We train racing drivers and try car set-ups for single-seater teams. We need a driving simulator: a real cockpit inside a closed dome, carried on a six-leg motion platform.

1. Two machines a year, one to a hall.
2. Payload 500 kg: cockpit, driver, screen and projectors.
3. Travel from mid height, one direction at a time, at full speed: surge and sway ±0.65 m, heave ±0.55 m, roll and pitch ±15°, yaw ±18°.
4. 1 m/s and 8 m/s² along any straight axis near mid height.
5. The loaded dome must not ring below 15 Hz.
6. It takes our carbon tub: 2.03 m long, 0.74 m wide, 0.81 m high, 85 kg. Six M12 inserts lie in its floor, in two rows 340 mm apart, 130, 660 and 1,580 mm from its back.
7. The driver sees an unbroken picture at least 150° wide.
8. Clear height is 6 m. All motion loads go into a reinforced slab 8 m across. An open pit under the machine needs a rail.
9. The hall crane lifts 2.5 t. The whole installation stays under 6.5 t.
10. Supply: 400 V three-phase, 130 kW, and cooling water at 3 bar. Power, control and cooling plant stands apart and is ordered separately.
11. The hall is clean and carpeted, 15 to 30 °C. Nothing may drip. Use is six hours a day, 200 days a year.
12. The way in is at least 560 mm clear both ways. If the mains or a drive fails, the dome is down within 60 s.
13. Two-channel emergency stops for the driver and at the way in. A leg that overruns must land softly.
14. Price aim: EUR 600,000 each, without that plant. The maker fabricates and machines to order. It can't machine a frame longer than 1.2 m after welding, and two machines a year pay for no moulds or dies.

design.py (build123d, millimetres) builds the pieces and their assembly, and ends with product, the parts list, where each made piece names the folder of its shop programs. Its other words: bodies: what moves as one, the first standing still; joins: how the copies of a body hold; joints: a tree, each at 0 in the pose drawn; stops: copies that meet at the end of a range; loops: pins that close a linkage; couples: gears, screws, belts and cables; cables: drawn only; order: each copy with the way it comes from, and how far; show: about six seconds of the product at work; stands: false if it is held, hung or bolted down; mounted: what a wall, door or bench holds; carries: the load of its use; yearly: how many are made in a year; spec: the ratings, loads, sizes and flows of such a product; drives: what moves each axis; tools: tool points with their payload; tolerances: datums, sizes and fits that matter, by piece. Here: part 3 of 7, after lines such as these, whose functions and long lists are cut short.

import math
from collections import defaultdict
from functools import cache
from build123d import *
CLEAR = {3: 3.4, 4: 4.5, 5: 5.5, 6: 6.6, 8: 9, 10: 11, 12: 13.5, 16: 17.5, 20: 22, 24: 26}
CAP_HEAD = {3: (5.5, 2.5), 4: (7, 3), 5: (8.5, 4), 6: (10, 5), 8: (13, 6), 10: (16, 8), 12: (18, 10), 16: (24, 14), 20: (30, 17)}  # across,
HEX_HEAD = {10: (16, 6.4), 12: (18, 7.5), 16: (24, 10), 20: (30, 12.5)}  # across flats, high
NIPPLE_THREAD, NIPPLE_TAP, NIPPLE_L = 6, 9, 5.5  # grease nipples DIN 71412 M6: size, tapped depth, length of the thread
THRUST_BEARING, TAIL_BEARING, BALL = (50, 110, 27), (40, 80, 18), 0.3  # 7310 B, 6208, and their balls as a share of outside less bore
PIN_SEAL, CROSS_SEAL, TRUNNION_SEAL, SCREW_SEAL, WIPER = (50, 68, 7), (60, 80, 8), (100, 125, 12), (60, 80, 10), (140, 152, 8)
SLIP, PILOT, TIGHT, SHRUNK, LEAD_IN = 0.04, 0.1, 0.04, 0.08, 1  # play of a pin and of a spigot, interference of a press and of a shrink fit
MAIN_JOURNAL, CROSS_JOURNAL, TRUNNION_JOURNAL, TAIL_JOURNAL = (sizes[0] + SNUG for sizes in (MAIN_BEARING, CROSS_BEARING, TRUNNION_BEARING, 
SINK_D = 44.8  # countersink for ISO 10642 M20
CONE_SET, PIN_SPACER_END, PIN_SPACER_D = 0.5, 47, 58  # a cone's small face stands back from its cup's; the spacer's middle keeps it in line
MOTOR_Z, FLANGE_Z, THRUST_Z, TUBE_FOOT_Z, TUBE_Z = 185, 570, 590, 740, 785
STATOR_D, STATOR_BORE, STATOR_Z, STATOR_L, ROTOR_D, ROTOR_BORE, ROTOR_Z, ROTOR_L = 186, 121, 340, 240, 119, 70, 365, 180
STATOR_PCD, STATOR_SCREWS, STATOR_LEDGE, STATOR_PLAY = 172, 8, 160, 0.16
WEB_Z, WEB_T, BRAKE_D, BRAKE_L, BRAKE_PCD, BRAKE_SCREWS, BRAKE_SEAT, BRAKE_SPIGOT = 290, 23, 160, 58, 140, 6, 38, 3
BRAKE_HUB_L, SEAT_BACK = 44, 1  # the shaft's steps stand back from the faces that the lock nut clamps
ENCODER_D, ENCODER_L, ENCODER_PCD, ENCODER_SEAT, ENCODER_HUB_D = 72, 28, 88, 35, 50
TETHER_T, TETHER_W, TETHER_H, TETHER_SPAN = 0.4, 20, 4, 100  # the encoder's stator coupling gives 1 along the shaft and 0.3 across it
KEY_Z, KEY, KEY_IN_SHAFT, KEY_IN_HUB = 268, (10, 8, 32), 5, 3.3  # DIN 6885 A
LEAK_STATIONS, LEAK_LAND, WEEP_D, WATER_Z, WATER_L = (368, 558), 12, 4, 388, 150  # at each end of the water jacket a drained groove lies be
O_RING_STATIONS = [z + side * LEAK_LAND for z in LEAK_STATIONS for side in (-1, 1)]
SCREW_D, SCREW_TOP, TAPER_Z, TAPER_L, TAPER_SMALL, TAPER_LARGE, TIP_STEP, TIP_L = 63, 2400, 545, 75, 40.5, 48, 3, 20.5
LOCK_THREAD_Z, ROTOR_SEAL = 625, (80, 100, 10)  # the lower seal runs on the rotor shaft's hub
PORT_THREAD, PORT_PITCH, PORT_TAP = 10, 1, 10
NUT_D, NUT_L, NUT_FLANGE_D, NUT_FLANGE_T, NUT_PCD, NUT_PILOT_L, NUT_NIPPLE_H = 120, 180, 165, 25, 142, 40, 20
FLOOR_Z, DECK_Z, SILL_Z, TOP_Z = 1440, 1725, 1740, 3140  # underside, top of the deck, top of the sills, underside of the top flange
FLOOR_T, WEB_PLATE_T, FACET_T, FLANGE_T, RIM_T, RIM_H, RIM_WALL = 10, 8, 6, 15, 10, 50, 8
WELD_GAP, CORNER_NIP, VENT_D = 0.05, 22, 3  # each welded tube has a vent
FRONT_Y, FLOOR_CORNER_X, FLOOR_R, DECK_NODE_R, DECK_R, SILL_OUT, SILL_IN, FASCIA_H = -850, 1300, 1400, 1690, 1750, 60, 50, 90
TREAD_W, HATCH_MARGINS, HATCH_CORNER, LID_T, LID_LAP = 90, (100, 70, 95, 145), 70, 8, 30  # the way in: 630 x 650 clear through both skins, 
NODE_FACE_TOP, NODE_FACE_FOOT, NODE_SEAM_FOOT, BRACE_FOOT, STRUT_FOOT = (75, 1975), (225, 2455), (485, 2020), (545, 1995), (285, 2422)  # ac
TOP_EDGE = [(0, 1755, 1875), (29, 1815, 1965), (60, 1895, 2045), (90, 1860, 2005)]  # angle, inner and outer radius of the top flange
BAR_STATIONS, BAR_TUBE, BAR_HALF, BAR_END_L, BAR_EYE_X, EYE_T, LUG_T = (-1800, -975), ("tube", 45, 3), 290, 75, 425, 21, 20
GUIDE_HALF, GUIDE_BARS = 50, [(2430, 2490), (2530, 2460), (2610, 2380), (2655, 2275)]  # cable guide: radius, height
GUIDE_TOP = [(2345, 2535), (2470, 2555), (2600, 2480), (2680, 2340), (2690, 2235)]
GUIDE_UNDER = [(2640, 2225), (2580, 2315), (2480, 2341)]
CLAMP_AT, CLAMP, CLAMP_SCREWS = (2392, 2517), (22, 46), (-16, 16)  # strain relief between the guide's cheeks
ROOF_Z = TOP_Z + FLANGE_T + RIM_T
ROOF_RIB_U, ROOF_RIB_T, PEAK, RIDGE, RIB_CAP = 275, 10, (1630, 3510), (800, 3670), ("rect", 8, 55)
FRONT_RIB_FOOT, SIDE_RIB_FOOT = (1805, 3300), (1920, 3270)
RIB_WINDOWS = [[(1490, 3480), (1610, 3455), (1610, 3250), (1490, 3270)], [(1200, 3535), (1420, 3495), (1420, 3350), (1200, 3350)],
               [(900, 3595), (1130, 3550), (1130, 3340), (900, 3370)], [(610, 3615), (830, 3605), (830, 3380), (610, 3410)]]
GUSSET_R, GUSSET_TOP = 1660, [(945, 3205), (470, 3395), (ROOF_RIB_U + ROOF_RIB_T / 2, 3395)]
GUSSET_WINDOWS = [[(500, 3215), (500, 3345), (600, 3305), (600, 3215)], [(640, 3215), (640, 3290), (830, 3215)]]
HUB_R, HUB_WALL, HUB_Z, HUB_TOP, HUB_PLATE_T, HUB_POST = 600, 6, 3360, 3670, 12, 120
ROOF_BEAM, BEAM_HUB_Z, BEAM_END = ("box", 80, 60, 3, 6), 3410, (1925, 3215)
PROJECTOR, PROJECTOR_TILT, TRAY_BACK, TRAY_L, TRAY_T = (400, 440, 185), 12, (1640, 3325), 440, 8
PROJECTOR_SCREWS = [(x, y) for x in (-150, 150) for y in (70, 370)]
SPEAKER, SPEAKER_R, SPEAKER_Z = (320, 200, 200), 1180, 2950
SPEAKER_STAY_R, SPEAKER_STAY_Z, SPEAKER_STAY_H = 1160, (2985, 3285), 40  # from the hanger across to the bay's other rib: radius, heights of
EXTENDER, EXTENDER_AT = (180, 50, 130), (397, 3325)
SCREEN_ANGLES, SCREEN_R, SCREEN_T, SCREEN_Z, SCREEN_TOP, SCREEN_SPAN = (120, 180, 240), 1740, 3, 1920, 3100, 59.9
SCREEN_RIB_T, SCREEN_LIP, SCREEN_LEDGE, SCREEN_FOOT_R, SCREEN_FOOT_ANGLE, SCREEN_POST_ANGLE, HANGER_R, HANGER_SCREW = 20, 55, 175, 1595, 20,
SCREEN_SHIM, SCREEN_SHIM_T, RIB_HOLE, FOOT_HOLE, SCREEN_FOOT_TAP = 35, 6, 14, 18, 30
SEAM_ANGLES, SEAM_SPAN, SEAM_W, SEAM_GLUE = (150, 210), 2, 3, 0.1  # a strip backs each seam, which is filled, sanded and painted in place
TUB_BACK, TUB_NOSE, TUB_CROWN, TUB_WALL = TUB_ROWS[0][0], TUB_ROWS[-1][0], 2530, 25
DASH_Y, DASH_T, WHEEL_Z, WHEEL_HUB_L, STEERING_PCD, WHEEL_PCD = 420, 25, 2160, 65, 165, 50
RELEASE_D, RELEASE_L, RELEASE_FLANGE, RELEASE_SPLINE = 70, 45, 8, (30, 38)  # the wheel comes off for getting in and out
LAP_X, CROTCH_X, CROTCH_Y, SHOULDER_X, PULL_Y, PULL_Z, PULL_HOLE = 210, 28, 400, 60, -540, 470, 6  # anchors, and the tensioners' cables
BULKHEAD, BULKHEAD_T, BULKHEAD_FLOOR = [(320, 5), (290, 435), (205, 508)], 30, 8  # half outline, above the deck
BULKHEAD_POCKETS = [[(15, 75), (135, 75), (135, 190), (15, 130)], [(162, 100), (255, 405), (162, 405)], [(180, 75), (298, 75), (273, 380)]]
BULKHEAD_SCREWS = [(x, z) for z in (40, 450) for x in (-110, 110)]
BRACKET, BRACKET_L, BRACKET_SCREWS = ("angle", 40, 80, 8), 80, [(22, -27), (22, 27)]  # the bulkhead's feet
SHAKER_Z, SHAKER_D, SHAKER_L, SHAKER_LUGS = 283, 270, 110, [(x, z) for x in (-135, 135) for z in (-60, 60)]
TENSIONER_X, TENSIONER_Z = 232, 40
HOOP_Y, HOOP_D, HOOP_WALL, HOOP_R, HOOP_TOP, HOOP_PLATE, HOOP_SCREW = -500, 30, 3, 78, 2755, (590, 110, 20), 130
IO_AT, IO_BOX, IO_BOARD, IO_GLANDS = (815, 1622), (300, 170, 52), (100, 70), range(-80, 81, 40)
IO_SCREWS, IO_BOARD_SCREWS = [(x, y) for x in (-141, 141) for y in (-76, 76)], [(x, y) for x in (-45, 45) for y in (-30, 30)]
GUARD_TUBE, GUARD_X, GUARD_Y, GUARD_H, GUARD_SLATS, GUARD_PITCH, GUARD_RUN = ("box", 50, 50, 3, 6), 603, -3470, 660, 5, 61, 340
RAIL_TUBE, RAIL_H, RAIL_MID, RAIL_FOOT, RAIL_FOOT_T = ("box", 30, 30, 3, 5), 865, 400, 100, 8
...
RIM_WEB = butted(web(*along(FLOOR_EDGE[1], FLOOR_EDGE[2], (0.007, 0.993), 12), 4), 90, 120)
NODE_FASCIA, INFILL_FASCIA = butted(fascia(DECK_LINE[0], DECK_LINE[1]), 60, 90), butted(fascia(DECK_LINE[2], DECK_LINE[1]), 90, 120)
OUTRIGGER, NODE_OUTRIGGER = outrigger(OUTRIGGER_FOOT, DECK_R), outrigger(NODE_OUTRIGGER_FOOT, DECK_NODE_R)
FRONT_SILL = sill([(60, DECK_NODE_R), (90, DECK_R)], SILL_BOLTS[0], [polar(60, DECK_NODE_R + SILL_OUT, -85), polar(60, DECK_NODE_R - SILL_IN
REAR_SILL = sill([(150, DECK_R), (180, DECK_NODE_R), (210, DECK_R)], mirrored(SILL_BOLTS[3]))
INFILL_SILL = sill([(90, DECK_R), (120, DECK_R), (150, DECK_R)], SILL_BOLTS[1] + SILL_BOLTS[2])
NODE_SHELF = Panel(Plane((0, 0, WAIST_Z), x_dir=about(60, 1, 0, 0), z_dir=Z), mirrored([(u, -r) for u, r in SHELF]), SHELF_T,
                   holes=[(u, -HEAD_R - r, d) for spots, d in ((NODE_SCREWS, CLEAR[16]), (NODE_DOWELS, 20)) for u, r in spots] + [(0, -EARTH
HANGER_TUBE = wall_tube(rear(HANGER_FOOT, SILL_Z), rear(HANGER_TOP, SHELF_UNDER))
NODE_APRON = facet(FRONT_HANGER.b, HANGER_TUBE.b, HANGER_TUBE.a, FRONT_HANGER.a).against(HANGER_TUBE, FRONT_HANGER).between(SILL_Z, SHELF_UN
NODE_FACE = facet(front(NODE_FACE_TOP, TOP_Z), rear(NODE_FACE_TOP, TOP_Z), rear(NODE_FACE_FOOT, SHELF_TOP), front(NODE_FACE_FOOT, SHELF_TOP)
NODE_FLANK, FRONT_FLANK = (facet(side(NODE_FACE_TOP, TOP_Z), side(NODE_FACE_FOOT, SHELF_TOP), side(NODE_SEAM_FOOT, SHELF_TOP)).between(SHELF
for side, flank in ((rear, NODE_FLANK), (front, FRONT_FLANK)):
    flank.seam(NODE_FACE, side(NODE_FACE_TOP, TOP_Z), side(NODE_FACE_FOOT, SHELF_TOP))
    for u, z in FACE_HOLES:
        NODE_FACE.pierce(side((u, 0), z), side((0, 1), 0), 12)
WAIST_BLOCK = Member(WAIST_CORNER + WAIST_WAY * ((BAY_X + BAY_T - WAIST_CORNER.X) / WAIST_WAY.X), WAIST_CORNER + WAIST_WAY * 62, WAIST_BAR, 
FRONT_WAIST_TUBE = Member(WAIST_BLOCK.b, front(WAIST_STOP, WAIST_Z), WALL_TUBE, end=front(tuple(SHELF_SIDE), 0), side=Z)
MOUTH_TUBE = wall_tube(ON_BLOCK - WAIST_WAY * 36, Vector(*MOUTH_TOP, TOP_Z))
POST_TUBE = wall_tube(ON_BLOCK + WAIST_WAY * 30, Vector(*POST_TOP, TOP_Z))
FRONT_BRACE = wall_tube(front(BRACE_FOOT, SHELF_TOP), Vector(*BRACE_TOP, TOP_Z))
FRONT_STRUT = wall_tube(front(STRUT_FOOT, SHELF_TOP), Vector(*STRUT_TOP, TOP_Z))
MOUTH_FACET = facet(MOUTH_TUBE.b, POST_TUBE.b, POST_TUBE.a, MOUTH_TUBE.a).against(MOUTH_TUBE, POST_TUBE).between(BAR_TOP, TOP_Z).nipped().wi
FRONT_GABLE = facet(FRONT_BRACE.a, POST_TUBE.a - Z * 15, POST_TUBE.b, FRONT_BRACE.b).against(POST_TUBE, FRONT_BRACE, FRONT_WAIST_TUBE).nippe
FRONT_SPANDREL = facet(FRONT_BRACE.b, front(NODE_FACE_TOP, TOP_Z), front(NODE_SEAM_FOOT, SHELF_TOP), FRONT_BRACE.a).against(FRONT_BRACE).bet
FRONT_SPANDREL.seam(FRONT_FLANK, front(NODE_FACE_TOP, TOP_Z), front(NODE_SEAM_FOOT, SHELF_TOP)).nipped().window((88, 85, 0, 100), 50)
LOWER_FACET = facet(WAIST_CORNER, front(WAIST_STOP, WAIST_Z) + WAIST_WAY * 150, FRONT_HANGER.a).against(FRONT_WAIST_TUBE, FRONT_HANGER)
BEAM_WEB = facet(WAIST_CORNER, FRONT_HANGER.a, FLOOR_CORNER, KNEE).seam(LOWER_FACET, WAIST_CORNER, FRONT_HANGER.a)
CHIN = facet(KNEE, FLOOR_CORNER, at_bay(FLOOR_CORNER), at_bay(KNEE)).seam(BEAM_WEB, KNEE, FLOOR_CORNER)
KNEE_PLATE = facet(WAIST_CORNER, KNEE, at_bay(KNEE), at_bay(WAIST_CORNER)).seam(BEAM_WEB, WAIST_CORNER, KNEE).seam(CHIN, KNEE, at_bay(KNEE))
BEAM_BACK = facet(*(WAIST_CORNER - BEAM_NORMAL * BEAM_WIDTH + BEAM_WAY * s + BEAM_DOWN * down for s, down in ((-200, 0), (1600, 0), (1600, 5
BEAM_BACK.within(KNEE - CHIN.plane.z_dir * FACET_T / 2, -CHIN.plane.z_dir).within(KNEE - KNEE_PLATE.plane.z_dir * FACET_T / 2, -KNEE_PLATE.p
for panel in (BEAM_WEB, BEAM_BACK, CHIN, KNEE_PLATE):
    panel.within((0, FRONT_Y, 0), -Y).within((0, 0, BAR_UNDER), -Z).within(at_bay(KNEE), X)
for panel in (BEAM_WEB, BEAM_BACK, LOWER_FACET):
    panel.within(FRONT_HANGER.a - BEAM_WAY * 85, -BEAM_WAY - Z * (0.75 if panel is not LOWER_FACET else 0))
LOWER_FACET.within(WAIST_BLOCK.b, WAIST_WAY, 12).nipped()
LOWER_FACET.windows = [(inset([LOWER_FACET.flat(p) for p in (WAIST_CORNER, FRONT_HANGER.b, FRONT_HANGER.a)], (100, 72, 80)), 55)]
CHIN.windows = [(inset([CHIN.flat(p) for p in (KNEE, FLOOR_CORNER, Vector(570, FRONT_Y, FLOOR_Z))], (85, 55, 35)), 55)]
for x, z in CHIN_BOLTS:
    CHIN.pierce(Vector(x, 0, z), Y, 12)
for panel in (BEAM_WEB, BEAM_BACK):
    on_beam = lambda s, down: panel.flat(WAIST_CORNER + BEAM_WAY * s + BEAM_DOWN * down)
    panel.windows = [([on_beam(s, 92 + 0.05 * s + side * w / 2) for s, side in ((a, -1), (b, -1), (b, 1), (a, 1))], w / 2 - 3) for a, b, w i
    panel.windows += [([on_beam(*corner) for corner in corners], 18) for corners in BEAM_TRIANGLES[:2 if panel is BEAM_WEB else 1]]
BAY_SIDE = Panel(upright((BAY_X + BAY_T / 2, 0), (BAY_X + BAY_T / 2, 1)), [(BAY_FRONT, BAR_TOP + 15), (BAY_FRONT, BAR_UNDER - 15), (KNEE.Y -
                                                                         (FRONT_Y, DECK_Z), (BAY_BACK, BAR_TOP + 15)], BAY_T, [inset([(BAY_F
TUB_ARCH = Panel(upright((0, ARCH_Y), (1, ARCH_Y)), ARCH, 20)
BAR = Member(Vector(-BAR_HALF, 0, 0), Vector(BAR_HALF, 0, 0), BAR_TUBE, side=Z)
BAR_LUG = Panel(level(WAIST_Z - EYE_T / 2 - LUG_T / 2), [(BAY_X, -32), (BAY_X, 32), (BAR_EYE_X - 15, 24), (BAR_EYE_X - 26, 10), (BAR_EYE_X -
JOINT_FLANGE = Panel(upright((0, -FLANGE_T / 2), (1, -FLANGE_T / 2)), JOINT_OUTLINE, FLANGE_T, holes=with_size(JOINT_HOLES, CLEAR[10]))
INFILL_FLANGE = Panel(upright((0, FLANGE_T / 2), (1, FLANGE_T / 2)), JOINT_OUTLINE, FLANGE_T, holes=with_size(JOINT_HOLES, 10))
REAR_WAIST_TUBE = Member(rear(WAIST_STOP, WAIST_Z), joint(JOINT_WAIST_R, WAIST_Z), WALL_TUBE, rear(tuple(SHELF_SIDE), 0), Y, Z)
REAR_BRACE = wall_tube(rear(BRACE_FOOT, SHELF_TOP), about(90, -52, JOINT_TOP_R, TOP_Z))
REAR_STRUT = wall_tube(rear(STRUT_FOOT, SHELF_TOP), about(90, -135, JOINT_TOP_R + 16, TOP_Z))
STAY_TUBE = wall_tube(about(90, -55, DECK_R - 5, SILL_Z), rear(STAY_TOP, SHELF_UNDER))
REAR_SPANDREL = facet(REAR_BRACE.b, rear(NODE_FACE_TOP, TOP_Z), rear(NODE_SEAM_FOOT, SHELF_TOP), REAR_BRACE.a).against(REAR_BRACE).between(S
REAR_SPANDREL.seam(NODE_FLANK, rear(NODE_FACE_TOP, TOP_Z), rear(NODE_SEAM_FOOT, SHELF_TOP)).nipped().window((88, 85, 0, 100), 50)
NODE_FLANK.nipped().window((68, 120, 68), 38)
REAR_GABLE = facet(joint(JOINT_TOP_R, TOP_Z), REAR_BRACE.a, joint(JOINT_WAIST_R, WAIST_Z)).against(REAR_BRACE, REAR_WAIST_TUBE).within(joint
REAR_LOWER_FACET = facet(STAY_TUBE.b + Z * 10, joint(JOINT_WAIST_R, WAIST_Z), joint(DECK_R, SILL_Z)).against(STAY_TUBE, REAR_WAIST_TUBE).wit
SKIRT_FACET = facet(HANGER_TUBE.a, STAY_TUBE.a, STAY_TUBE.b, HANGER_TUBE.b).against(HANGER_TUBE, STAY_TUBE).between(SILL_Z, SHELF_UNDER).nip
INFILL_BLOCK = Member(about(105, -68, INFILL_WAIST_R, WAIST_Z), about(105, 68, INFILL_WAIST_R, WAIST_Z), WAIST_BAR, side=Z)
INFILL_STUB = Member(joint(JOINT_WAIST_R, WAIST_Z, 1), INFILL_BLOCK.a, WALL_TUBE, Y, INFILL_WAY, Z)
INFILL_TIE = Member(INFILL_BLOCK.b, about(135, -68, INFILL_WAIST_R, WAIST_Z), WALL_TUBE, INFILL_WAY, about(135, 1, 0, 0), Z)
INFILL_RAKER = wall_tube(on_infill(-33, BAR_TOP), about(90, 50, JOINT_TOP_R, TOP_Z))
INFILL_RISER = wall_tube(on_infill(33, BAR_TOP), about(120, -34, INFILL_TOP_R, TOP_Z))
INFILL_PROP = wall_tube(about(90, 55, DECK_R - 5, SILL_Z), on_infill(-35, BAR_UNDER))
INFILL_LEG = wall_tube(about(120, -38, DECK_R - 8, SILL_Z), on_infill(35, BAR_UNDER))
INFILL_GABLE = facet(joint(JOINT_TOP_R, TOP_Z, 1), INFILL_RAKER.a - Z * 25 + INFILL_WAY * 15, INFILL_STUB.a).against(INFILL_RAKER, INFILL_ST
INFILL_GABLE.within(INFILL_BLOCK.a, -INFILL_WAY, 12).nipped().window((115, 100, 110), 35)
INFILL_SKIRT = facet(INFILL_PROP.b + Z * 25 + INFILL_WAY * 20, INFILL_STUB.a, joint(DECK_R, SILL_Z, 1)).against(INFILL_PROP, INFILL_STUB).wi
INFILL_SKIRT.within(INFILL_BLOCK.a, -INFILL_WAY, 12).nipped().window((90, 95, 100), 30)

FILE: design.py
# ---------------------------------------------------------------- top flange, and the roof's rim that is bolted to it
ARC_SPAN, ARC_IN, ARC_OUT = 60, TOP_EDGE[-1][1], TOP_EDGE[-1][2]
TOP_OUTER = [polar(a, outer) for a, inner, outer in TOP_EDGE]
FRONT_BOLTS = along(TOP_OUTER[0], TOP_OUTER[1], (0.1, 0.6), 30) + along(TOP_OUTER[1], TOP_OUTER[2], (0.35, 0.58, 0.86), 28)
NODE_BOLTS = along(TOP_OUTER[2], TOP_OUTER[3], (0.14, 0.42, 0.68), 28)
ARC_BOLTS = [((ARC_OUT - 30) * math.cos(math.radians(a)), (ARC_OUT - 30) * math.sin(math.radians(a))) for a in (-23, -14, -6, 6, 14, 23)]


def top_band(edge, z, thickness, holes):
    return Panel(level(z + thickness / 2), [polar(a, outer) for a, inner, outer in edge] + [polar(a, inner) for a, inner, outer in reversed(edge)], thickness, holes=holes)


FRONT_TOP_FLANGE, NODE_TOP_FLANGE = (top_band(edge, TOP_Z, FLANGE_T, with_size(bolts, 10)) for edge, bolts in ((TOP_EDGE[:3], FRONT_BOLTS), (TOP_EDGE[2:], NODE_BOLTS)))
FRONT_RIM, NODE_RIM = (top_band(edge, TOP_Z + FLANGE_T, RIM_T, with_size(bolts, CLEAR[10])) for edge, bolts in ((TOP_EDGE[:3], FRONT_BOLTS), (TOP_EDGE[2:], NODE_BOLTS)))


def upstand(a, b):
    a, b = along(a, b, (0.003, 0.997), RIM_WALL / 2 + 1)
    return Member(Vector(*a, ROOF_Z + RIM_H / 2), Vector(*b, ROOF_Z + RIM_H / 2), ("rect", RIM_WALL, RIM_H), side=Z)


MOUTH_UPSTAND, FRONT_UPSTAND, NODE_UPSTAND = (upstand(a, b) for a, b in zip(TOP_OUTER, TOP_OUTER[1:]))

# ---------------------------------------------------------------- roof: the front bay's right half, and the beam at the back
RIB_PLANE = upright((ROOF_RIB_U, 0), (ROOF_RIB_U, -1))
RIB_ROOT = math.sqrt((HUB_R + WELD_GAP) ** 2 - (ROOF_RIB_U - ROOF_RIB_T / 2) ** 2)


def roof_rib(foot):
    outline = [(foot[0], ROOF_Z), foot, PEAK, RIDGE, (RIB_ROOT, HUB_TOP), (RIB_ROOT, HUB_Z), (GUSSET_R - 20, ROOF_Z)]
    return Panel(RIB_PLANE, outline, ROOF_RIB_T, RIB_WINDOWS + [inset([(GUSSET_R, ROOF_Z + 20), (foot[0] + 20, ROOF_Z + 20), foot, (GUSSET_R, PEAK[1] - 30)], 40)], 18)


def rib_cap(a, b):
    a, b = (RIB_PLANE.from_local_coords(p) for p in (a, b))
    lift = (b - a).cross(X).normalized()
    lift *= math.copysign(RIB_CAP[1] / 2, lift.Z)
    return Member(a + lift, b + lift, RIB_CAP, side=X)


FRONT_RIB, SIDE_RIB = roof_rib(FRONT_RIB_FOOT), roof_rib(SIDE_RIB_FOOT)
FRONT_RIB_CAP, SIDE_RIB_CAP, RIDGE_CAP = rib_cap(FRONT_RIB_FOOT, PEAK), rib_cap(SIDE_RIB_FOOT, PEAK), rib_cap(PEAK, RIDGE)
EXTENDER_SCREWS = [(EXTENDER_AT[0] + u, EXTENDER_AT[1]) for u in (-60, 60)]
ROOF_GUSSET = Panel(upright((0, -GUSSET_R), (1, -GUSSET_R)), [(GUSSET_TOP[-1][0], ROOF_Z), (GUSSET_TOP[0][0], ROOF_Z), *GUSSET_TOP], WEB_PLATE_T, GUSSET_WINDOWS, 14, with_size(EXTENDER_SCREWS, CLEAR[6]))
TRAY_PLANE = Plane((0, -TRAY_BACK[0], TRAY_BACK[1]), x_dir=X, z_dir=Z.rotate(Axis.X, -PROJECTOR_TILT))
TRAY_HALF = ROOF_RIB_U - ROOF_RIB_T / 2
PROJECTOR_TRAY = Panel(TRAY_PLANE, mirrored([(TRAY_HALF, 0), (TRAY_HALF, TRAY_L)]), TRAY_T, [mirrored([(100, 110), (100, 330)])], 40, with_size(PROJECTOR_SCREWS, CLEAR[8]))
ROOF_BEAM_BAR = Member(Vector(0, -HUB_R, BEAM_HUB_Z), Vector(0, -BEAM_END[0], BEAM_END[1]), ROOF_BEAM, Y, Y, X)
BEAM_SHOE = Panel(upright((0, -BEAM_END[0] - RIM_T / 2), (1, -BEAM_END[0] - RIM_T / 2)), mirrored([(50, ROOF_Z), (50, BEAM_END[1] + 35), (35, BEAM_END[1] + 50)]), RIM_T)
BEAM_SLOPE = (BEAM_HUB_Z - BEAM_END[1]) / (BEAM_END[0] - HUB_R)
HANGER_HEAD = BEAM_END[1] + (BEAM_END[0] - HANGER_R - SCREEN_RIB_T / 2) * BEAM_SLOPE - ROOF_BEAM[1] / 2 * math.hypot(1, BEAM_SLOPE)
SCREEN_HANGER = Panel(upright((0, -HANGER_R), (1, -HANGER_R)), mirrored([(110, SCREEN_TOP + SCREEN_SHIM_T), (100, SCREEN_TOP + 35), (40, HANGER_HEAD)]), SCREEN_RIB_T)
SPEAKER_PLANE = upright((ROOF_RIB_U + (ROOF_RIB_T + WEB_PLATE_T) / 2, 0), (ROOF_RIB_U + (ROOF_RIB_T + WEB_PLATE_T) / 2, -1))
SPEAKER_SCREWS = [(SPEAKER_R + r, SPEAKER_Z) for r in (-60, 60)]
SPEAKER_HANGER = Panel(SPEAKER_PLANE, [(SPEAKER_R + r, z) for r, z in mirrored([(85, SPEAKER_Z - 30), (85, SPEAKER_Z + 30), (65, 3320)])], WEB_PLATE_T, holes=with_size(SPEAKER_SCREWS, CLEAR[8]))
SPEAKER_STAY_ENDS = list(zip((ROOF_RIB_U + ROOF_RIB_T / 2, -TRAY_HALF), SPEAKER_STAY_Z))
SPEAKER_STAY = Panel(upright((0, -SPEAKER_STAY_R), (1, -SPEAKER_STAY_R)), [(u, z + side * SPEAKER_STAY_H / 2) for side in (1, -1) for u, z in SPEAKER_STAY_ENDS[::side]], WEB_PLATE_T)
HUB_SPOKES = [inset([(0, 0), polar(a, HUB_R - 30), polar(a + 60, HUB_R - 30)], 45) for a in range(0, 360, 60)]

SCREEN_POST = Member(about(SCREEN_POST_ANGLE, 0, SCREEN_R - 30, SCREEN_Z + SCREEN_RIB_T), about(SCREEN_POST_ANGLE, 0, SCREEN_R - 30, SCREEN_TOP - SCREEN_RIB_T), ("box", 40, 40, 3, 6),
                     side=about(SCREEN_POST_ANGLE, 1, 0, 0))
GUIDE_BAR = Member(Vector(-GUIDE_HALF, 0, 0), Vector(GUIDE_HALF, 0, 0), ("tube", 30, 3), side=Z)
IO_PLATE = Panel(upright((IO_AT[0], FRONT_Y - 5), (IO_AT[0] + 1, FRONT_Y - 5)), [(x, y + IO_AT[1]) for x, y in mirrored([(IO_BOX[0] / 2, -IO_BOX[1] / 2), (IO_BOX[0] / 2, IO_BOX[1] / 2)])], 10,
                 holes=[(x, y + IO_AT[1], 5) for x, y in IO_SCREWS] + [(x, y + IO_AT[1], 3) for x, y in IO_BOARD_SCREWS])

# ---------------------------------------------------------------- guard, rails and ladder
GUARD_SIZE, RAIL_SIZE = GUARD_TUBE[1], RAIL_TUBE[1]
GUARD_POST = Member(Vector(GUARD_X, GUARD_Y, RAIL_FOOT_T), Vector(GUARD_X, GUARD_Y, GUARD_H), GUARD_TUBE, side=X)
GUARD_SLAT = Member(Vector(GUARD_SIZE / 2 - GUARD_X, GUARD_Y, 0), Vector(GUARD_X - GUARD_SIZE / 2, GUARD_Y, 0), GUARD_TUBE, side=Z)
GUARD_RUNNER = Member(Vector(GUARD_X, GUARD_Y + GUARD_SIZE / 2, RAIL_FOOT_T + RAIL_SIZE / 2), Vector(GUARD_X, GUARD_Y + GUARD_RUN, RAIL_FOOT_T + RAIL_SIZE / 2), RAIL_TUBE, side=X)
GUARD_BRACE = Member(Vector(GUARD_X, GUARD_Y + GUARD_SIZE / 2, 400), Vector(GUARD_X, GUARD_Y + GUARD_RUN - 40, RAIL_FOOT_T + RAIL_SIZE), RAIL_TUBE, Y, Z, X)
RAMP_NORMAL = Vector(-RAMP_RISE, 0, 1).normalized()
ramp_under = lambda s: Vector(s, 0, RAMP_LOW + RAMP_RISE * s)
RAMP_RAIL = Member(*(ramp_under(s) + RAMP_NORMAL * RAIL_SIZE / 2 for s in (RAMP_POSTS[0] - 25, RAMP_POSTS[-1] + 25)), RAIL_TUBE, side=Y)
LOW_POST, MIDDLE_POST, HIGH_POST = (Member(Vector(s, 0, RAIL_FOOT_T), ramp_under(s), RAIL_TUBE, None, RAMP_NORMAL, Y) for s in RAMP_POSTS)
HIGH_POST.holes = [(STOP_BOX_Z - RAIL_FOOT_T + z, CLEAR[5]) for z in STOP_BOX_SCREWS]
PIT_POST = Member(Vector(0, 0, RAIL_FOOT_T), Vector(0, 0, RAIL_H + RAIL_SIZE / 2), RAIL_TUBE, side=Y)


def pit_rail(a, b):
    """Between the faces of two posts, which all stand square to the front."""
    way = Vector(b[0] - a[0], b[1] - a[1], 0)
    face = X if abs(way.X) > abs(way.Y) else Y
    back = way * (RAIL_SIZE / 2 / way.dot(face))
    return Member(Vector(*a, 0) + back, Vector(*b, 0) - back, RAIL_TUBE, face, face, Z)


LEFT_RAIL, RIGHT_RAIL, SIDE_RAIL = (pit_rail(a, b) for a, b in zip(PIT_POSTS[:3], PIT_POSTS[1:]))
RAIL_FOOT_PLATE = Panel(level(RAIL_FOOT_T / 2), mirrored([(RAIL_FOOT / 2, -RAIL_FOOT / 2), (RAIL_FOOT / 2, RAIL_FOOT / 2)]), RAIL_FOOT_T, holes=with_size(RAIL_ANCHORS, CLEAR[8]))
LADDER_HALF = LADDER_W / 2 - LADDER_TUBE[2] / 2
LADDER_STILE = Member(Vector(LADDER_HALF, -LADDER_SPREAD, RAIL_FOOT_T), Vector(LADDER_HALF, -26, LADDER_H), LADDER_TUBE, Z, Z, X)
LADDER_RUNG = Member(Vector(LADDER_TUBE[2] / 2 - LADDER_HALF, 0, 0), Vector(LADDER_HALF - LADDER_TUBE[2] / 2, 0, 0), LADDER_TUBE, side=Z)
LADDER_TOP = Member(Vector(-LADDER_W / 2, 0, LADDER_H + 15), Vector(LADDER_W / 2, 0, LADDER_H + 15), ("box", 120, 30, 2, 3), side=Z)


# ================================================================ the pieces that these give
@cache
def make_floor_grid():
    return laser_cut(FLOOR_GRID)


@cache
def make_deck():
    return laser_cut(DECK)


@cache
def make_hatch_deck():
    return laser_cut(HATCH_DECK)


@cache
def make_hatch_lid():
    """Lies on the deck all round; 1500 N in its middle sinks it by 2."""
    with BuildPart() as lid:
        extrude(rounded(HATCH_LID.outline, LID_LAP), LID_T / 2, both=True)
        for x, y, d in HATCH_LID.holes:
            drilled(on_face([(x, y)], LID_T / 2), d, LID_T)
    return lid.part


@cache
def make_front_beam():
    return laser_cut(FRONT_BEAM)


@cache
def make_front_web():
    return laser_cut(FRONT_WEB)


@cache
def make_keel_web():
    return laser_cut(KEEL_WEB)


@cache
def make_cross_web():
    return laser_cut(CROSS_WEB)


@cache
def make_side_web():
    return laser_cut(SIDE_WEB)


@cache
def make_front_rim_web():
    return laser_cut(FRONT_RIM_WEB)


@cache
def make_rim_web():
    return laser_cut(RIM_WEB)


@cache
def make_outrigger():
    return laser_cut(OUTRIGGER)


@cache
def make_node_outrigger():
    return laser_cut(NODE_OUTRIGGER)


@cache
def make_node_fascia():
    return laser_cut(NODE_FASCIA)


@cache
def make_infill_fascia():
    return laser_cut(INFILL_FASCIA)


@cache
def make_front_sill():
    return laser_cut(FRONT_SILL)


@cache
def make_rear_sill():
    return laser_cut(REAR_SILL)


@cache
def make_infill_sill():
    return laser_cut(INFILL_SILL)


@cache
def make_tub_arch():
    return laser_cut(TUB_ARCH)


@cache
def make_io_plate():
    return laser_cut(IO_PLATE)


@cache
def make_node_shelf():
    return laser_cut(NODE_SHELF)


@cache
def make_node_apron():
    return laser_cut(NODE_APRON)


@cache
def make_node_face():
    return laser_cut(NODE_FACE)


@cache
def make_node_flank():
    return laser_cut(NODE_FLANK)


@cache
def make_mouth_facet():
    return laser_cut(MOUTH_FACET)


@cache
def make_front_gable():
    return laser_cut(FRONT_GABLE)


@cache
def make_front_spandrel():
    return laser_cut(FRONT_SPANDREL)


@cache
def make_lower_facet():
    return laser_cut(LOWER_FACET)


@cache
def make_beam_web():
    return laser_cut(BEAM_WEB)


@cache
def make_beam_back():
    return laser_cut(BEAM_BACK)


@cache
def make_chin():
    return laser_cut(CHIN)


@cache
def make_knee_plate():
    return laser_cut(KNEE_PLATE)


@cache
def make_bay_side():
    return laser_cut(BAY_SIDE)


@cache
def make_bar_lug():
    return laser_cut(BAR_LUG)


@cache
def make_joint_flange():
    return laser_cut(JOINT_FLANGE)


@cache
def make_infill_flange():
    return laser_cut(INFILL_FLANGE)


@cache
def make_rear_spandrel():
    return laser_cut(REAR_SPANDREL)


@cache
def make_rear_gable():
    return laser_cut(REAR_GABLE)


@cache
def make_rear_lower_facet():
    return laser_cut(REAR_LOWER_FACET)


@cache
def make_skirt_facet():
    return laser_cut(SKIRT_FACET)


@cache
def make_infill_gable():
    return laser_cut(INFILL_GABLE)


@cache
def make_infill_skirt():
    return laser_cut(INFILL_SKIRT)


@cache
def make_front_top_flange():
    return laser_cut(FRONT_TOP_FLANGE)


@cache
def make_node_top_flange():
    return laser_cut(NODE_TOP_FLANGE)


@cache
def make_front_rim():
    return laser_cut(FRONT_RIM)


@cache
def make_node_rim():
    return laser_cut(NODE_RIM)


@cache
def make_front_rib():
    return laser_cut(FRONT_RIB)


@cache
def make_side_rib():
    return laser_cut(SIDE_RIB)


@cache
def make_roof_gusset():
    return laser_cut(ROOF_GUSSET)


@cache
def make_projector_tray():
    return laser_cut(PROJECTOR_TRAY)


@cache
def make_beam_shoe():
    return laser_cut(BEAM_SHOE)


@cache
def make_speaker_hanger():
    return laser_cut(SPEAKER_HANGER)


@cache
def make_speaker_stay():
    return laser_cut(SPEAKER_STAY)


@cache
def make_hanger_tube():
    return sawn(HANGER_TUBE)


@cache
def make_waist_block():
    return sawn(WAIST_BLOCK)


@cache
def make_front_waist_tube():
    return sawn(FRONT_WAIST_TUBE)


@cache
def make_mouth_tube():
    return sawn(MOUTH_TUBE)


@cache
def make_post_tube():
    return sawn(POST_TUBE)


@cache
def make_front_brace():
    return sawn(FRONT_BRACE)


@cache
def make_front_strut():
    return sawn(FRONT_STRUT)


@cache
def make_bay_bar():
    return sawn(BAR)


@cache
def make_rear_waist_tube():
    return sawn(REAR_WAIST_TUBE)


@cache
def make_rear_brace():
    return sawn(REAR_BRACE)


@cache
def make_rear_strut():
    return sawn(REAR_STRUT)


@cache
def make_stay_tube():
    return sawn(STAY_TUBE)


@cache
def make_infill_block():
    return sawn(INFILL_BLOCK)


@cache
def make_infill_stub():
    return sawn(INFILL_STUB)


@cache
def make_infill_tie():
    return sawn(INFILL_TIE)


@cache
def make_infill_raker():
    return sawn(INFILL_RAKER)


@cache
def make_infill_riser():
    return sawn(INFILL_RISER)


@cache
def make_infill_prop():
    return sawn(INFILL_PROP)


@cache
def make_infill_leg():
    return sawn(INFILL_LEG)


@cache
def make_mouth_upstand():
    return sawn(MOUTH_UPSTAND)


@cache
def make_front_upstand():
    return sawn(FRONT_UPSTAND)


@cache
def make_node_upstand():
    return sawn(NODE_UPSTAND)


@cache
def make_front_rib_cap():
    return sawn(FRONT_RIB_CAP)


@cache
def make_side_rib_cap():
    return sawn(SIDE_RIB_CAP)


@cache
def make_ridge_cap():
    return sawn(RIDGE_CAP)


@cache
def make_roof_beam():
    return sawn(ROOF_BEAM_BAR)


@cache
def make_screen_post():
    return sawn(SCREEN_POST)


@cache
def make_guide_bar():
    return sawn(GUIDE_BAR)


@cache
def make_guard_post():
    return sawn(GUARD_POST)


@cache
def make_guard_slat():
    return sawn(GUARD_SLAT)


@cache
def make_guard_runner():
    return sawn(GUARD_RUNNER)


@cache
def make_guard_brace():
    return sawn(GUARD_BRACE)


@cache
def make_ramp_rail():
    return sawn(RAMP_RAIL)


@cache
def make_low_post():
    return sawn(LOW_POST)


@cache
def make_middle_post():
    return sawn(MIDDLE_POST)


@cache
def make_high_post():
    return sawn(HIGH_POST)


@cache
def make_pit_post():
    return sawn(PIT_POST)


@cache
def make_left_rail():
    return sawn(LEFT_RAIL)


@cache
def make_right_rail():
    return sawn(RIGHT_RAIL)


@cache
def make_side_rail():
    return sawn(SIDE_RAIL)


@cache
def make_ladder_stile():
    return sawn(LADDER_STILE)


@cache
def make_ladder_rung():
    return sawn(LADDER_RUNG)


@cache
def make_ladder_top():
    return sawn(LADDER_TOP)


@cache
def make_rail_foot():
    return laser_cut(RAIL_FOOT_PLATE)


@cache
def make_screen_hanger():
    with BuildPart() as hanger:
        add(laser_cut(SCREEN_HANGER))
        tapped([facing((u, SCREEN_TOP + SCREEN_SHIM_T, 0), -Y) for u in (-HANGER_SCREW, HANGER_SCREW)], 8, 30)
    return hanger.part


def arc_plate(inner, outer, span, thickness, holes):
    with BuildPart() as plate:
        extrude(sector(inner, outer, span), thickness, dir=Z)
        for x, y, d in holes:
            drilled(on_face([(x, y)], thickness), d, thickness)
    return plate.part


@cache
def make_infill_top_flange():
    return arc_plate(ARC_IN, ARC_OUT, ARC_SPAN, FLANGE_T, with_size(ARC_BOLTS, 10))


@cache
def make_infill_rim():
    return arc_plate(ARC_IN, ARC_OUT, ARC_SPAN, RIM_T, with_size(ARC_BOLTS, CLEAR[10]))


INFILL_UPSTAND = (ARC_OUT - RIM_WALL - 1, RIM_WALL, ARC_SPAN - 0.2, RIM_H)
SCREEN_PANEL = (SCREEN_R + PILOT, SCREEN_T, SCREEN_SPAN, SCREEN_TOP - SCREEN_Z)
HUB_DRUM = (HUB_R - HUB_WALL, HUB_WALL, 119.9, HUB_TOP - HUB_Z)
DRUM_BAY = 2 * HUB_R * math.tan(math.radians(15))
DRUM_WINDOWS = [inset([(side * (DRUM_BAY - HUB_POST + 30) / 2, z) for side, z in corners], 15) for corners in (((-1, 20), (1, 20), (-1, HUB_DRUM[3] - 20)), ((1, 20), (1, HUB_DRUM[3] - 20), (-1, HUB_DRUM[3] - 20)))]
DRUM_ANGLES = (-45, -15, 15, 45)


@cache
def make_infill_upstand():
    return rolled(*INFILL_UPSTAND)


@cache
def make_screen_panel():
    return rolled(*SCREEN_PANEL)


SEAM_STRIP = (SCREEN_R + SCREEN_T + SEAM_GLUE, SCREEN_T, SEAM_SPAN, SCREEN_TOP - SCREEN_Z)


@cache
def make_seam_strip():
    return rolled(*SEAM_STRIP)


@cache
def make_seam_filler():
    return rolled(SCREEN_R, SCREEN_T, math.degrees(SEAM_W / SCREEN_R), SCREEN_TOP - SCREEN_Z)


@cache
def make_hub_drum():
    """The windows are cut in the flat, so their edges point at the axis."""
    with BuildPart() as drum:
        add(rolled(*HUB_DRUM))
        for angle in DRUM_ANGLES:
            for corners in DRUM_WINDOWS:
                for r in (HUB_R - 30, HUB_R + 5):
                    with BuildSketch(Plane(about(90 + angle, 0, r, 0), x_dir=about(90 + angle, 1, 0, 0), z_dir=about(90 + angle, 0, 1, 0))):
                        Polygon(*[(x * r / HUB_R, z) for x, z in corners], align=None)
                loft(mode=Mode.SUBTRACT)
    return drum.part


@cache
def make_hub_plate():
    with BuildPart() as plate:
        with BuildSketch():
            Circle(HUB_R)
            for corners in HUB_SPOKES:
                add(rounded(corners, 35), mode=Mode.SUBTRACT)
        extrude(amount=HUB_PLATE_T)
    return plate.part


@cache
def make_screen_top_rib():
    return arc_plate(SCREEN_R - SCREEN_LIP, SCREEN_R, SCREEN_SPAN, SCREEN_RIB_T, [(HANGER_R, u, RIB_HOLE) for u in (-HANGER_SCREW, HANGER_SCREW)])


@cache
def make_screen_ledge():
    return arc_plate(SCREEN_R - SCREEN_LEDGE, SCREEN_R, SCREEN_SPAN, SCREEN_RIB_T, [])


@cache
def make_screen_foot():
    height = SCREEN_Z - DECK_Z - SCREEN_SHIM_T
    with BuildPart() as foot:
        revolve(half_section([(0, 0), (40, 0, 1), (40, height, 1), (0, height)]))
        tapped(on_face([(0, 0)], up=False), 10, SCREEN_FOOT_TAP)
    return foot.part


@cache
def make_bar_end():
    d, wall = BAR_TUBE[1:]
    with BuildPart() as end:
        revolve(half_section([(0, -20), (d - 2 * wall - 0.4, -20, 1), (d - 2 * wall - 0.4, 0), (d + 5, 0, 1), (d + 5, 40), (28, BAR_END_L), (0, BAR_END_L)]))
        tapped(on_face([(0, 0)], BAR_END_L), 16, 36)
    return end.part


GUIDE_ROOT = [(NODE_FACE_FOOT[1] + 5, SHELF_TOP), (NODE_FACE_FOOT[1] + 5 - 115 * (NODE_FACE_FOOT[1] - NODE_FACE_TOP[1]) / (TOP_Z - SHELF_TOP), SHELF_TOP + 115)]


@cache
def make_guide_cheek():
    """x is the radius and y the height; it stands on the right node's shelf, just outside its window."""
    with BuildPart() as cheek:
        with BuildSketch():
            with BuildLine():
                ThreePointArc(*GUIDE_TOP[:3])
                ThreePointArc(*GUIDE_TOP[2:])
                Line(GUIDE_TOP[-1], GUIDE_UNDER[0])
                ThreePointArc(*GUIDE_UNDER[:2], (GUIDE_UNDER[2][0], SHELF_TOP))
                Polyline((GUIDE_UNDER[2][0], SHELF_TOP), *GUIDE_ROOT, GUIDE_TOP[0])
            make_face()
        extrude(amount=WEB_PLATE_T / 2, both=True)
        drilled(on_face([(CLAMP_AT[0], CLAMP_AT[1] + z) for z in CLAMP_SCREWS], WEB_PLATE_T / 2), CLEAR[6], WEB_PLATE_T)
        drilled(on_face(GUIDE_BARS[2:3], WEB_PLATE_T / 2), CLEAR[12], WEB_PLATE_T)
    return cheek.part


# ================================================================ cockpit
SHAKER_SCREWS = [(x, SHAKER_Z + z) for x, z in SHAKER_LUGS]
TENSIONER_SCREWS = [(side * TENSIONER_X, TENSIONER_Z) for side in (-1, 1)]
PULL_HOLES = [(side * SHOULDER_X, PULL_Z) for side in (-1, 1)]


def bulkhead_pockets():
    with BuildSketch() as pockets:
        for side in (1, -1):
            for corners in BULKHEAD_POCKETS:
                add(rounded([(side * x, z) for x, z in corners], 12))
    return pockets.sketch


@cache
def make_bulkhead():
    """x across, y above the deck, z away from the tub."""
    with BuildPart() as bulkhead:
        extrude(rounded(mirrored(BULKHEAD), 15), BULKHEAD_T, dir=Z)
        extrude(bulkhead_pockets().moved(Pos(0, 0, BULKHEAD_FLOOR)), BULKHEAD_T, dir=Z, mode=Mode.SUBTRACT)
        drilled(on_face(BULKHEAD_SCREWS, BULKHEAD_T), CLEAR[12], BULKHEAD_T)
        drilled(on_face(SHAKER_SCREWS + TENSIONER_SCREWS, BULKHEAD_T), 8, BULKHEAD_T)
        drilled(on_face(PULL_HOLES, BULKHEAD_T), PULL_HOLE, BULKHEAD_T)
    return bulkhead.part


@cache
def make_bulkhead_foot():
    """x away from the bulkhead, y above the deck."""
    width, height, wall = BRACKET[1:]
    with BuildPart() as foot:
        with BuildSketch():
            Polygon((0, 0), (width, 0), (width, wall), (wall, wall), (wall, height), (0, height), align=None)
        extrude(amount=BRACKET_L / 2, both=True)
        drilled([facing((wall, BULKHEAD_SCREWS[0][1], 0), X)], CLEAR[12], wall)
        drilled([facing((x, wall, z), Y) for x, z in BRACKET_SCREWS], CLEAR[8], wall)
    return foot.part


HOOP_LEG = HOOP_TOP - HOOP_D / 2 - HOOP_R - TUB_CROWN - HOOP_PLATE[2]

@cache
def make_roll_hoop():
    with BuildPart() as hoop:
        with BuildLine(Plane.XZ):
            Line((-HOOP_R, 0), (-HOOP_R, HOOP_LEG))
            ThreePointArc((-HOOP_R, HOOP_LEG), (0, HOOP_LEG + HOOP_R), (HOOP_R, HOOP_LEG))
            Line((HOOP_R, HOOP_LEG), (HOOP_R, 0))
        with BuildSketch(), Locations((-HOOP_R, 0)):
            Circle(HOOP_D / 2)
            Circle(HOOP_D / 2 - HOOP_WALL, mode=Mode.SUBTRACT)
        sweep()
    return hoop.part


@cache
def make_hoop_plate():
    with BuildPart() as plate:
        with BuildSketch():
            RectangleRounded(*HOOP_PLATE[:2], 30)
            with Locations((-HOOP_SCREW, 0), (HOOP_SCREW, 0)):
                Circle(CLEAR[12] / 2, mode=Mode.SUBTRACT)
        extrude(amount=HOOP_PLATE[2])
    return plate.part


STEERING_SHAFT = (32, 55)  # the motor's shaft: diameter, and length beyond the dash
HUB_SOCKET, HUB_BORE, HUB_SLIT, HUB_POCKET = 50, 26, 2, 14
HUB_SCREW_SEAT, HUB_SCREW_Y, HUB_SCREW_Z = 10, 25, (12, 34)  # the clamp's two screws, across the slit
HUB_SCREWS = [facing((-HUB_SCREW_SEAT, HUB_SCREW_Y, z), -X) for z in HUB_SCREW_Z]
STEERING_KEY = Plane((STEERING_SHAFT[0] / 2 - KEY_IN_SHAFT, 0, DASH_T + STEERING_SHAFT[1] - HUB_SOCKET / 2), x_dir=Z, z_dir=X)  # the floor of the shaft's keyway, DIN 6885
HUB_SECTION = [(STEERING_SHAFT[0], 0, LEAD_IN), (RELEASE_D, 0, 1), (RELEASE_D, WHEEL_HUB_L, 1), (HUB_BORE, WHEEL_HUB_L), (HUB_BORE, HUB_SOCKET), (STEERING_SHAFT[0], HUB_SOCKET)]


@cache
def make_wheel_hub():
    """A slit clamp: two M8 at 30 N m grip with 130 N m and 8 kN, so nothing rocks at the motor's 60 N m; the key clocks it and backs it up."""
    with BuildPart() as hub:
        revolve(half_section(HUB_SECTION))
        Box(STEERING_SHAFT[0] / 2 + KEY_IN_HUB, KEY[0], WHEEL_HUB_L, align=(Align.MIN, Align.CENTER, Align.MIN), mode=Mode.SUBTRACT)
        Box(HUB_SLIT, RELEASE_D, WHEEL_HUB_L, align=(Align.CENTER, Align.MIN, Align.MIN), mode=Mode.SUBTRACT)
        with BuildSketch(Plane.YZ.offset(-HUB_SCREW_SEAT)), Locations(*[(0, z) for z in HUB_SCREW_Z]):
            SlotCenterPoint((RELEASE_D / 2, 0), (HUB_SCREW_Y, 0), HUB_POCKET)
        extrude(amount=-RELEASE_D / 2, mode=Mode.SUBTRACT)
        drilled(HUB_SCREWS, CLEAR[8], HUB_SCREW_SEAT)
        drilled(HUB_SCREWS, 8, RELEASE_D)
        tapped(bolt_circle(WHEEL_PCD, 3, WHEEL_HUB_L), 6, 14)
    return hub.part


IO_SUPPLY_GLAND = facing((IO_BOX[0] / 2, 0, IO_BOX[2] / 2), X)


@cache
def make_io_cover():
    with BuildPart() as cover:
        with BuildSketch():
            RectangleRounded(*IO_BOX[:2], 9)
        extrude(amount=IO_BOX[2])
        chamfer(cover.edges().group_by(Axis.Z)[-1], 1)
        with BuildSketch() as room:
            Rectangle(IO_BOX[0] - 12, IO_BOX[1] - 12)
            with Locations(*IO_SCREWS):
                RectangleRounded(14, 14, 1, mode=Mode.SUBTRACT)
            fillet([v for v in room.vertices() if abs(v.X) == IO_BOX[0] / 2 - 6 or abs(v.Y) == IO_BOX[1] / 2 - 6], 7)
        extrude(amount=IO_BOX[2] - 4, mode=Mode.SUBTRACT)
        drilled(on_face(IO_SCREWS, IO_BOX[2]), CLEAR[5], IO_BOX[2])
        drilled(io_gland_places(), 12, 6)  # M12 x 1.5
        drilled([IO_SUPPLY_GLAND], 20, 6)  # M20 x 1.5
    return cover.part


def io_gland_places():
    return [facing((x, -IO_BOX[1] / 2, IO_BOX[2] / 2), -Y) for x in IO_GLANDS]


@cache
def make_cockpit_board():
    with BuildPart() as board:
        with BuildSketch():
            Rectangle(*IO_BOARD)
            with Locations(*IO_BOARD_SCREWS):
                Circle(1.6, mode=Mode.SUBTRACT)
        extrude(amount=1.6)
    return board.part


# ================================================================ bought parts
@cache
def make_cap_screw(size, length):
    across, key = CAP_HEAD[size]
    with BuildPart() as screw:
        revolve(half_section([(0, -length), (size, -length, min(0.6, 0.12 * size)), (size, 0), (across, 0), (across, size, size / 10), (0, size)]))
        with BuildSketch(Plane.XY.offset(size)):
            RegularPolygon(key / 2, 6, major_radius=False)
        extrude(amount=-0.55 * size, mode=Mode.SUBTRACT)
    return screw.part


@cache
def make_countersunk_screw(size, length):
    with BuildPart() as screw:
        revolve(half_section([(0, -length), (size, -length, 0.6), (size, (size - SINK_D) / 2), (2 * size, size - SINK_D / 2), (2 * size, 0), (0, 0)]))
        with BuildSketch():
            RegularPolygon(0.3 * size, 6, major_radius=False)
        extrude(amount=-0.28 * size, mode=Mode.SUBTRACT)
    return screw.part


@cache
def make_hex_bolt(size, length):
    flats, height = HEX_HEAD[size]
    with BuildPart() as bolt:
        with BuildSketch():
            RegularPolygon(flats / 2, 6, major_radius=False)
        extrude(amount=height)
        revolve(half_section([(0, -length), (size, -length, 0.6), (size, 0), (0, 0)]))
    return bolt.part


@cache
def make_set_screw(size, length):
    with BuildPart() as screw:
        revolve(half_section([(0, -length), (size, -length, 0.6), (size, 0), (0, 0)]))
        with BuildSketch():
            RegularPolygon(size / 4, 6, major_radius=False)
        extrude(amount=-min(size, length) / 2, mode=Mode.SUBTRACT)
    return screw.part


@cache
def make_nut(size, flats, height):
    with BuildPart() as nut:
        with BuildSketch():
            RegularPolygon(flats / 2, 6, major_radius=False)
            Circle(size / 2, mode=Mode.SUBTRACT)
        extrude(amount=height)
    return nut.part


@cache
def make_anchor(size, grip, length, washer, nut):
    """Stud, washer (across, thick) and nut (flats, high); the washer bears on z = 0. The length in the concrete is left off"""
    with BuildPart() as anchor:
        revolve(half_section([(0, -grip), (size, -grip), (size, 0), (washer[0], 0), washer, (size, washer[1]), (size, length - grip, size / 16), (0, length - grip)]))
        with BuildSketch(Plane.XY.offset(washer[1])):
            RegularPolygon(nut[0] / 2, 6, major_radius=False)
        extrude(amount=nut[1])
    return anchor.part


@cache
def make_ring(bore, outside, height):
    """Spacers, buffer rings and bands."""
    with BuildPart() as ring:
        revolve(ring_section(bore, outside, height))
    return ring.part


@cache
def make_pin(d, low, high, edge):
    """Dowels, shafts and magnets."""
    with BuildPart() as pin:
        revolve(half_section([(0, low), (d, low, edge), (d, high, edge), (0, high)]))
    return pin.part


@cache
def make_o_ring(bore, cord):
    with BuildPart() as ring:
        Torus((bore + cord) / 2, cord / 2)
    return ring.part


@cache
def make_taper_cup(bore, outside, width):
    """Outer ring of a tapered roller bearing; its thick face lies on z = 0."""
    with BuildPart() as cup:
        revolve(half_section([(bore + 0.62 * (outside - bore), 0), (outside, 0, 0.8), (outside, 0.76 * width), (bore + 0.86 * (outside - bore), 0.76 * width)]))
    return cup.part


@cache
def make_taper_cone(bore, outside, width):
    """Inner ring with its rollers."""
    small, large = bore + 0.62 * (outside - bore) - 0.1, bore + 0.86 * (outside - bore) - 0.1
    with BuildPart() as cone:
        revolve(half_section([(bore, CONE_SET), (small, CONE_SET), (large, 0.76 * width + CONE_SET), (bore + 0.45 * (outside - bore), width), (bore, width, 0.8)]))
    return cone.part


@cache
def make_outer_ring(bore, outside, width):
    """Outer ring of a ball bearing, with its raceway."""
    with BuildPart() as ring:
        revolve(ring_section((bore + outside) / 2 + 0.1, outside, width, 0.8))
        with Locations((0, 0, width / 2)):
            Torus((bore + outside) / 4, BALL * (outside - bore) / 2 + 0.05, mode=Mode.SUBTRACT)
    return ring.part


@cache
def make_inner_ring(bore, outside, width):
    """Inner ring with its row of balls."""
    with BuildPart() as ring:
        revolve(ring_section(bore, (bore + outside) / 2, width, 0.8))
        with Locations((0, 0, width / 2)):
            Torus((bore + outside) / 4, BALL * (outside - bore) / 2)
    return ring.part


@cache
def make_lip_seal(bore, outside, width):
    with BuildPart() as seal:
        revolve(half_section([(outside, 0), (outside, width), (bore + 2, width), (bore - 0.2, 0.3 * width), (bore + 2.5, 0.2 * width), (bore + 4, width - 2), (outside - 4, width - 2), (outside - 4, 0)]))
    return seal.part


@cache
def make_lock_nut(size, outside, height):
    with BuildPart() as nut:
        revolve(half_section([(size, 0), (outside - 8, 0), (outside, 3), (outside, height), (size, height)]))
        with PolarLocations(outside / 2, 4):
            Box(6, 7, height, align=BASE, mode=Mode.SUBTRACT)
    return nut.part


@cache
def make_ball_screw():
    """Ground screw with machined ends; z = 0 at the small end of its taper."""
    with BuildPart() as screw:
        revolve(half_section([(d, z - TAPER_Z) for d, z in [
            (0, TAPER_Z), (TAPER_SMALL, TAPER_Z), (TAPER_LARGE, TAPER_Z + TAPER_L), (TAPER_LARGE, LOCK_THREAD_Z), (THRUST_BEARING[0], LOCK_THREAD_Z), (THRUST_BEARING[0], SCREW_SHOULDER),
            (SCREW_SEAL[0], SCREW_SHOULDER), (SCREW_SEAL[0], TUBE_FOOT_Z), (SCREW_D, TUBE_FOOT_Z), (SCREW_D, SCREW_TOP), (50, SCREW_TOP), (50, SCREW_TOP + TIP_STEP),
            (TAIL_JOURNAL, SCREW_TOP + TIP_STEP), (TAIL_JOURNAL, SCREW_TOP + TIP_L), (0, SCREW_TOP + TIP_L)]]))
        drilled(on_face([(0, 0)], up=False), 12, 36)
        drilled(on_face([(0, 0)], SCREW_TOP + TIP_L - TAPER_Z), 16, 36)
    return screw.part


NUT_PORT = on_face([(NUT_PCD / 2, 0)], -NUT_FLANGE_T, up=False)


@cache
def make_ball_nut():
    with BuildPart() as nut:
        revolve(half_section([(SCREW_D + 0.2, -NUT_FLANGE_T), (NUT_FLANGE_D, -NUT_FLANGE_T, 1), (NUT_FLANGE_D, 0), (NUT_D - SLIP, 0), (NUT_D - SLIP, NUT_PILOT_L), (NUT_D - 1, NUT_PILOT_L + 2),
                              (NUT_D - 1, NUT_L, 2), (SCREW_D + 0.2, NUT_L)]))
        drilled(bolt_circle(NUT_PCD, 6), CLEAR[12], NUT_FLANGE_T)
        grease_way(NUT_PORT, NUT_FLANGE_T - 7)
        drilled([facing((0, 0, -10), (-1, 0, 0))], 4, NUT_PCD / 2)  # on to the balls
    return nut.part


def nipple_head(z):
    """Half section of the cone head of DIN 71412, from that height."""
    return [(4.8, z), (4.8, z + 2), (6.5, z + 3.5), (6.5, z + 4.5), (4, z + 7), (0, z + 7)]


@cache
def make_grease_nipple(size):
    with BuildPart() as nipple:
        revolve(half_section([(0, -NIPPLE_L), (size, -NIPPLE_L, 0.6), (size, size / 2), *nipple_head(size / 2)]))
        with BuildSketch():
            RegularPolygon((size + 1) / 2, 6, major_radius=False)
        extrude(amount=size / 2)
    return nipple.part


@cache
def make_grease_relief():
    with BuildPart() as relief:
        revolve(half_section([(0, -NIPPLE_L), (PORT_THREAD, -NIPPLE_L, 0.6), (PORT_THREAD, 9, 1), (0, 9)]))
        with BuildSketch():
            RegularPolygon((PORT_THREAD + 1) / 2, 6, major_radius=False)
        extrude(amount=PORT_THREAD / 2)
    return relief.part


@cache
def make_nut_nipple():
    """Its head points along +x."""
    with BuildPart() as nipple:
        revolve(half_section([(0, -NIPPLE_L), (NIPPLE_THREAD, -NIPPLE_L, 0.6), (NIPPLE_THREAD, 0), (0, 0)]))
        Box(9, 9, NUT_NIPPLE_H + 4.5, align=BASE)
        revolve(Pos(0, 0, NUT_NIPPLE_H) * Rot(0, 90, 0) * half_section([(0, 4.5), *nipple_head(4.5)]), Axis((0, 0, NUT_NIPPLE_H), X))
    return nipple.part


@cache
def make_stator():
    """Laminations and potted end turns in a jacket."""
    with BuildPart() as stator:
        revolve(half_section([(STATOR_BORE + 9, 0), (STATOR_D - STATOR_PLAY, 0, 1), (STATOR_D - STATOR_PLAY, STATOR_L, 1), (STATOR_BORE + 9, STATOR_L), (STATOR_BORE + 9, ROTOR_Z + ROTOR_L - STATOR_Z), (STATOR_BORE, ROTOR_Z + ROTOR_L - STATOR_Z),
                              (STATOR_BORE, ROTOR_Z - STATOR_Z), (STATOR_BORE + 9, ROTOR_Z - STATOR_Z)]))
        revolve(ring_section(STATOR_D - 8, STATOR_D, WATER_L).moved(Pos(0, 0, WATER_Z - STATOR_Z)), mode=Mode.SUBTRACT)
        for z in O_RING_STATIONS:
            revolve(ring_section(STATOR_D - 4.8, STATOR_D, 3.6).moved(Pos(0, 0, z - STATOR_Z - 1.8)), mode=Mode.SUBTRACT)
        drilled(bolt_circle(STATOR_PCD, STATOR_SCREWS, up=False), 6, 14)
    return stator.part


@cache
def make_brake_body():
    """Hangs from z = 0: flange, room for the disc, armature and coil. Its spigot centres it in the tail bearing's bore."""
    with BuildPart() as brake:
        revolve(half_section([(72, BRAKE_SPIGOT), (TAIL_BEARING[1], BRAKE_SPIGOT, 0.5), (TAIL_BEARING[1], 0), (BRAKE_D, 0, 1), (BRAKE_D, -BRAKE_L, 1),
                              (58, -BRAKE_L), (58, -20.3), (116, -20.3), (116, -9.7), (72, -9.7)]))
        drilled(bolt_circle(BRAKE_PCD, BRAKE_SCREWS), CLEAR[8], BRAKE_L)
        drilled(bolt_circle(ENCODER_PCD, 2, -BRAKE_L, up=False), 4, 12)
    return brake.part


@cache
def make_brake_disc():
    with BuildPart() as disc:
        revolve(half_section([(BRAKE_SEAT, 0), (55, 0), (55, -10), (114, -10), (114, -20), (55, -20), (55, -BRAKE_HUB_L), (BRAKE_SEAT, -BRAKE_HUB_L)]))
        Box(BRAKE_SEAT / 2 + KEY_IN_HUB, KEY[0], BRAKE_HUB_L, align=(Align.MIN, Align.CENTER, Align.MAX), mode=Mode.SUBTRACT)
    return disc.part


@cache
def make_key():
    with BuildPart() as key:
        with BuildSketch():
            SlotOverall(KEY[2], KEY[0])
        extrude(amount=KEY[1])
    return key.part


@cache
def make_encoder_case():
    """Rides on its own hub, clear of the brake."""
    with BuildPart() as case:
        revolve(half_section([(ENCODER_HUB_D + 0.2, -TETHER_H), (ENCODER_D, -TETHER_H), (ENCODER_D, -ENCODER_L, 2), (ENCODER_HUB_D + 0.2, -ENCODER_L)]))
    return case.part
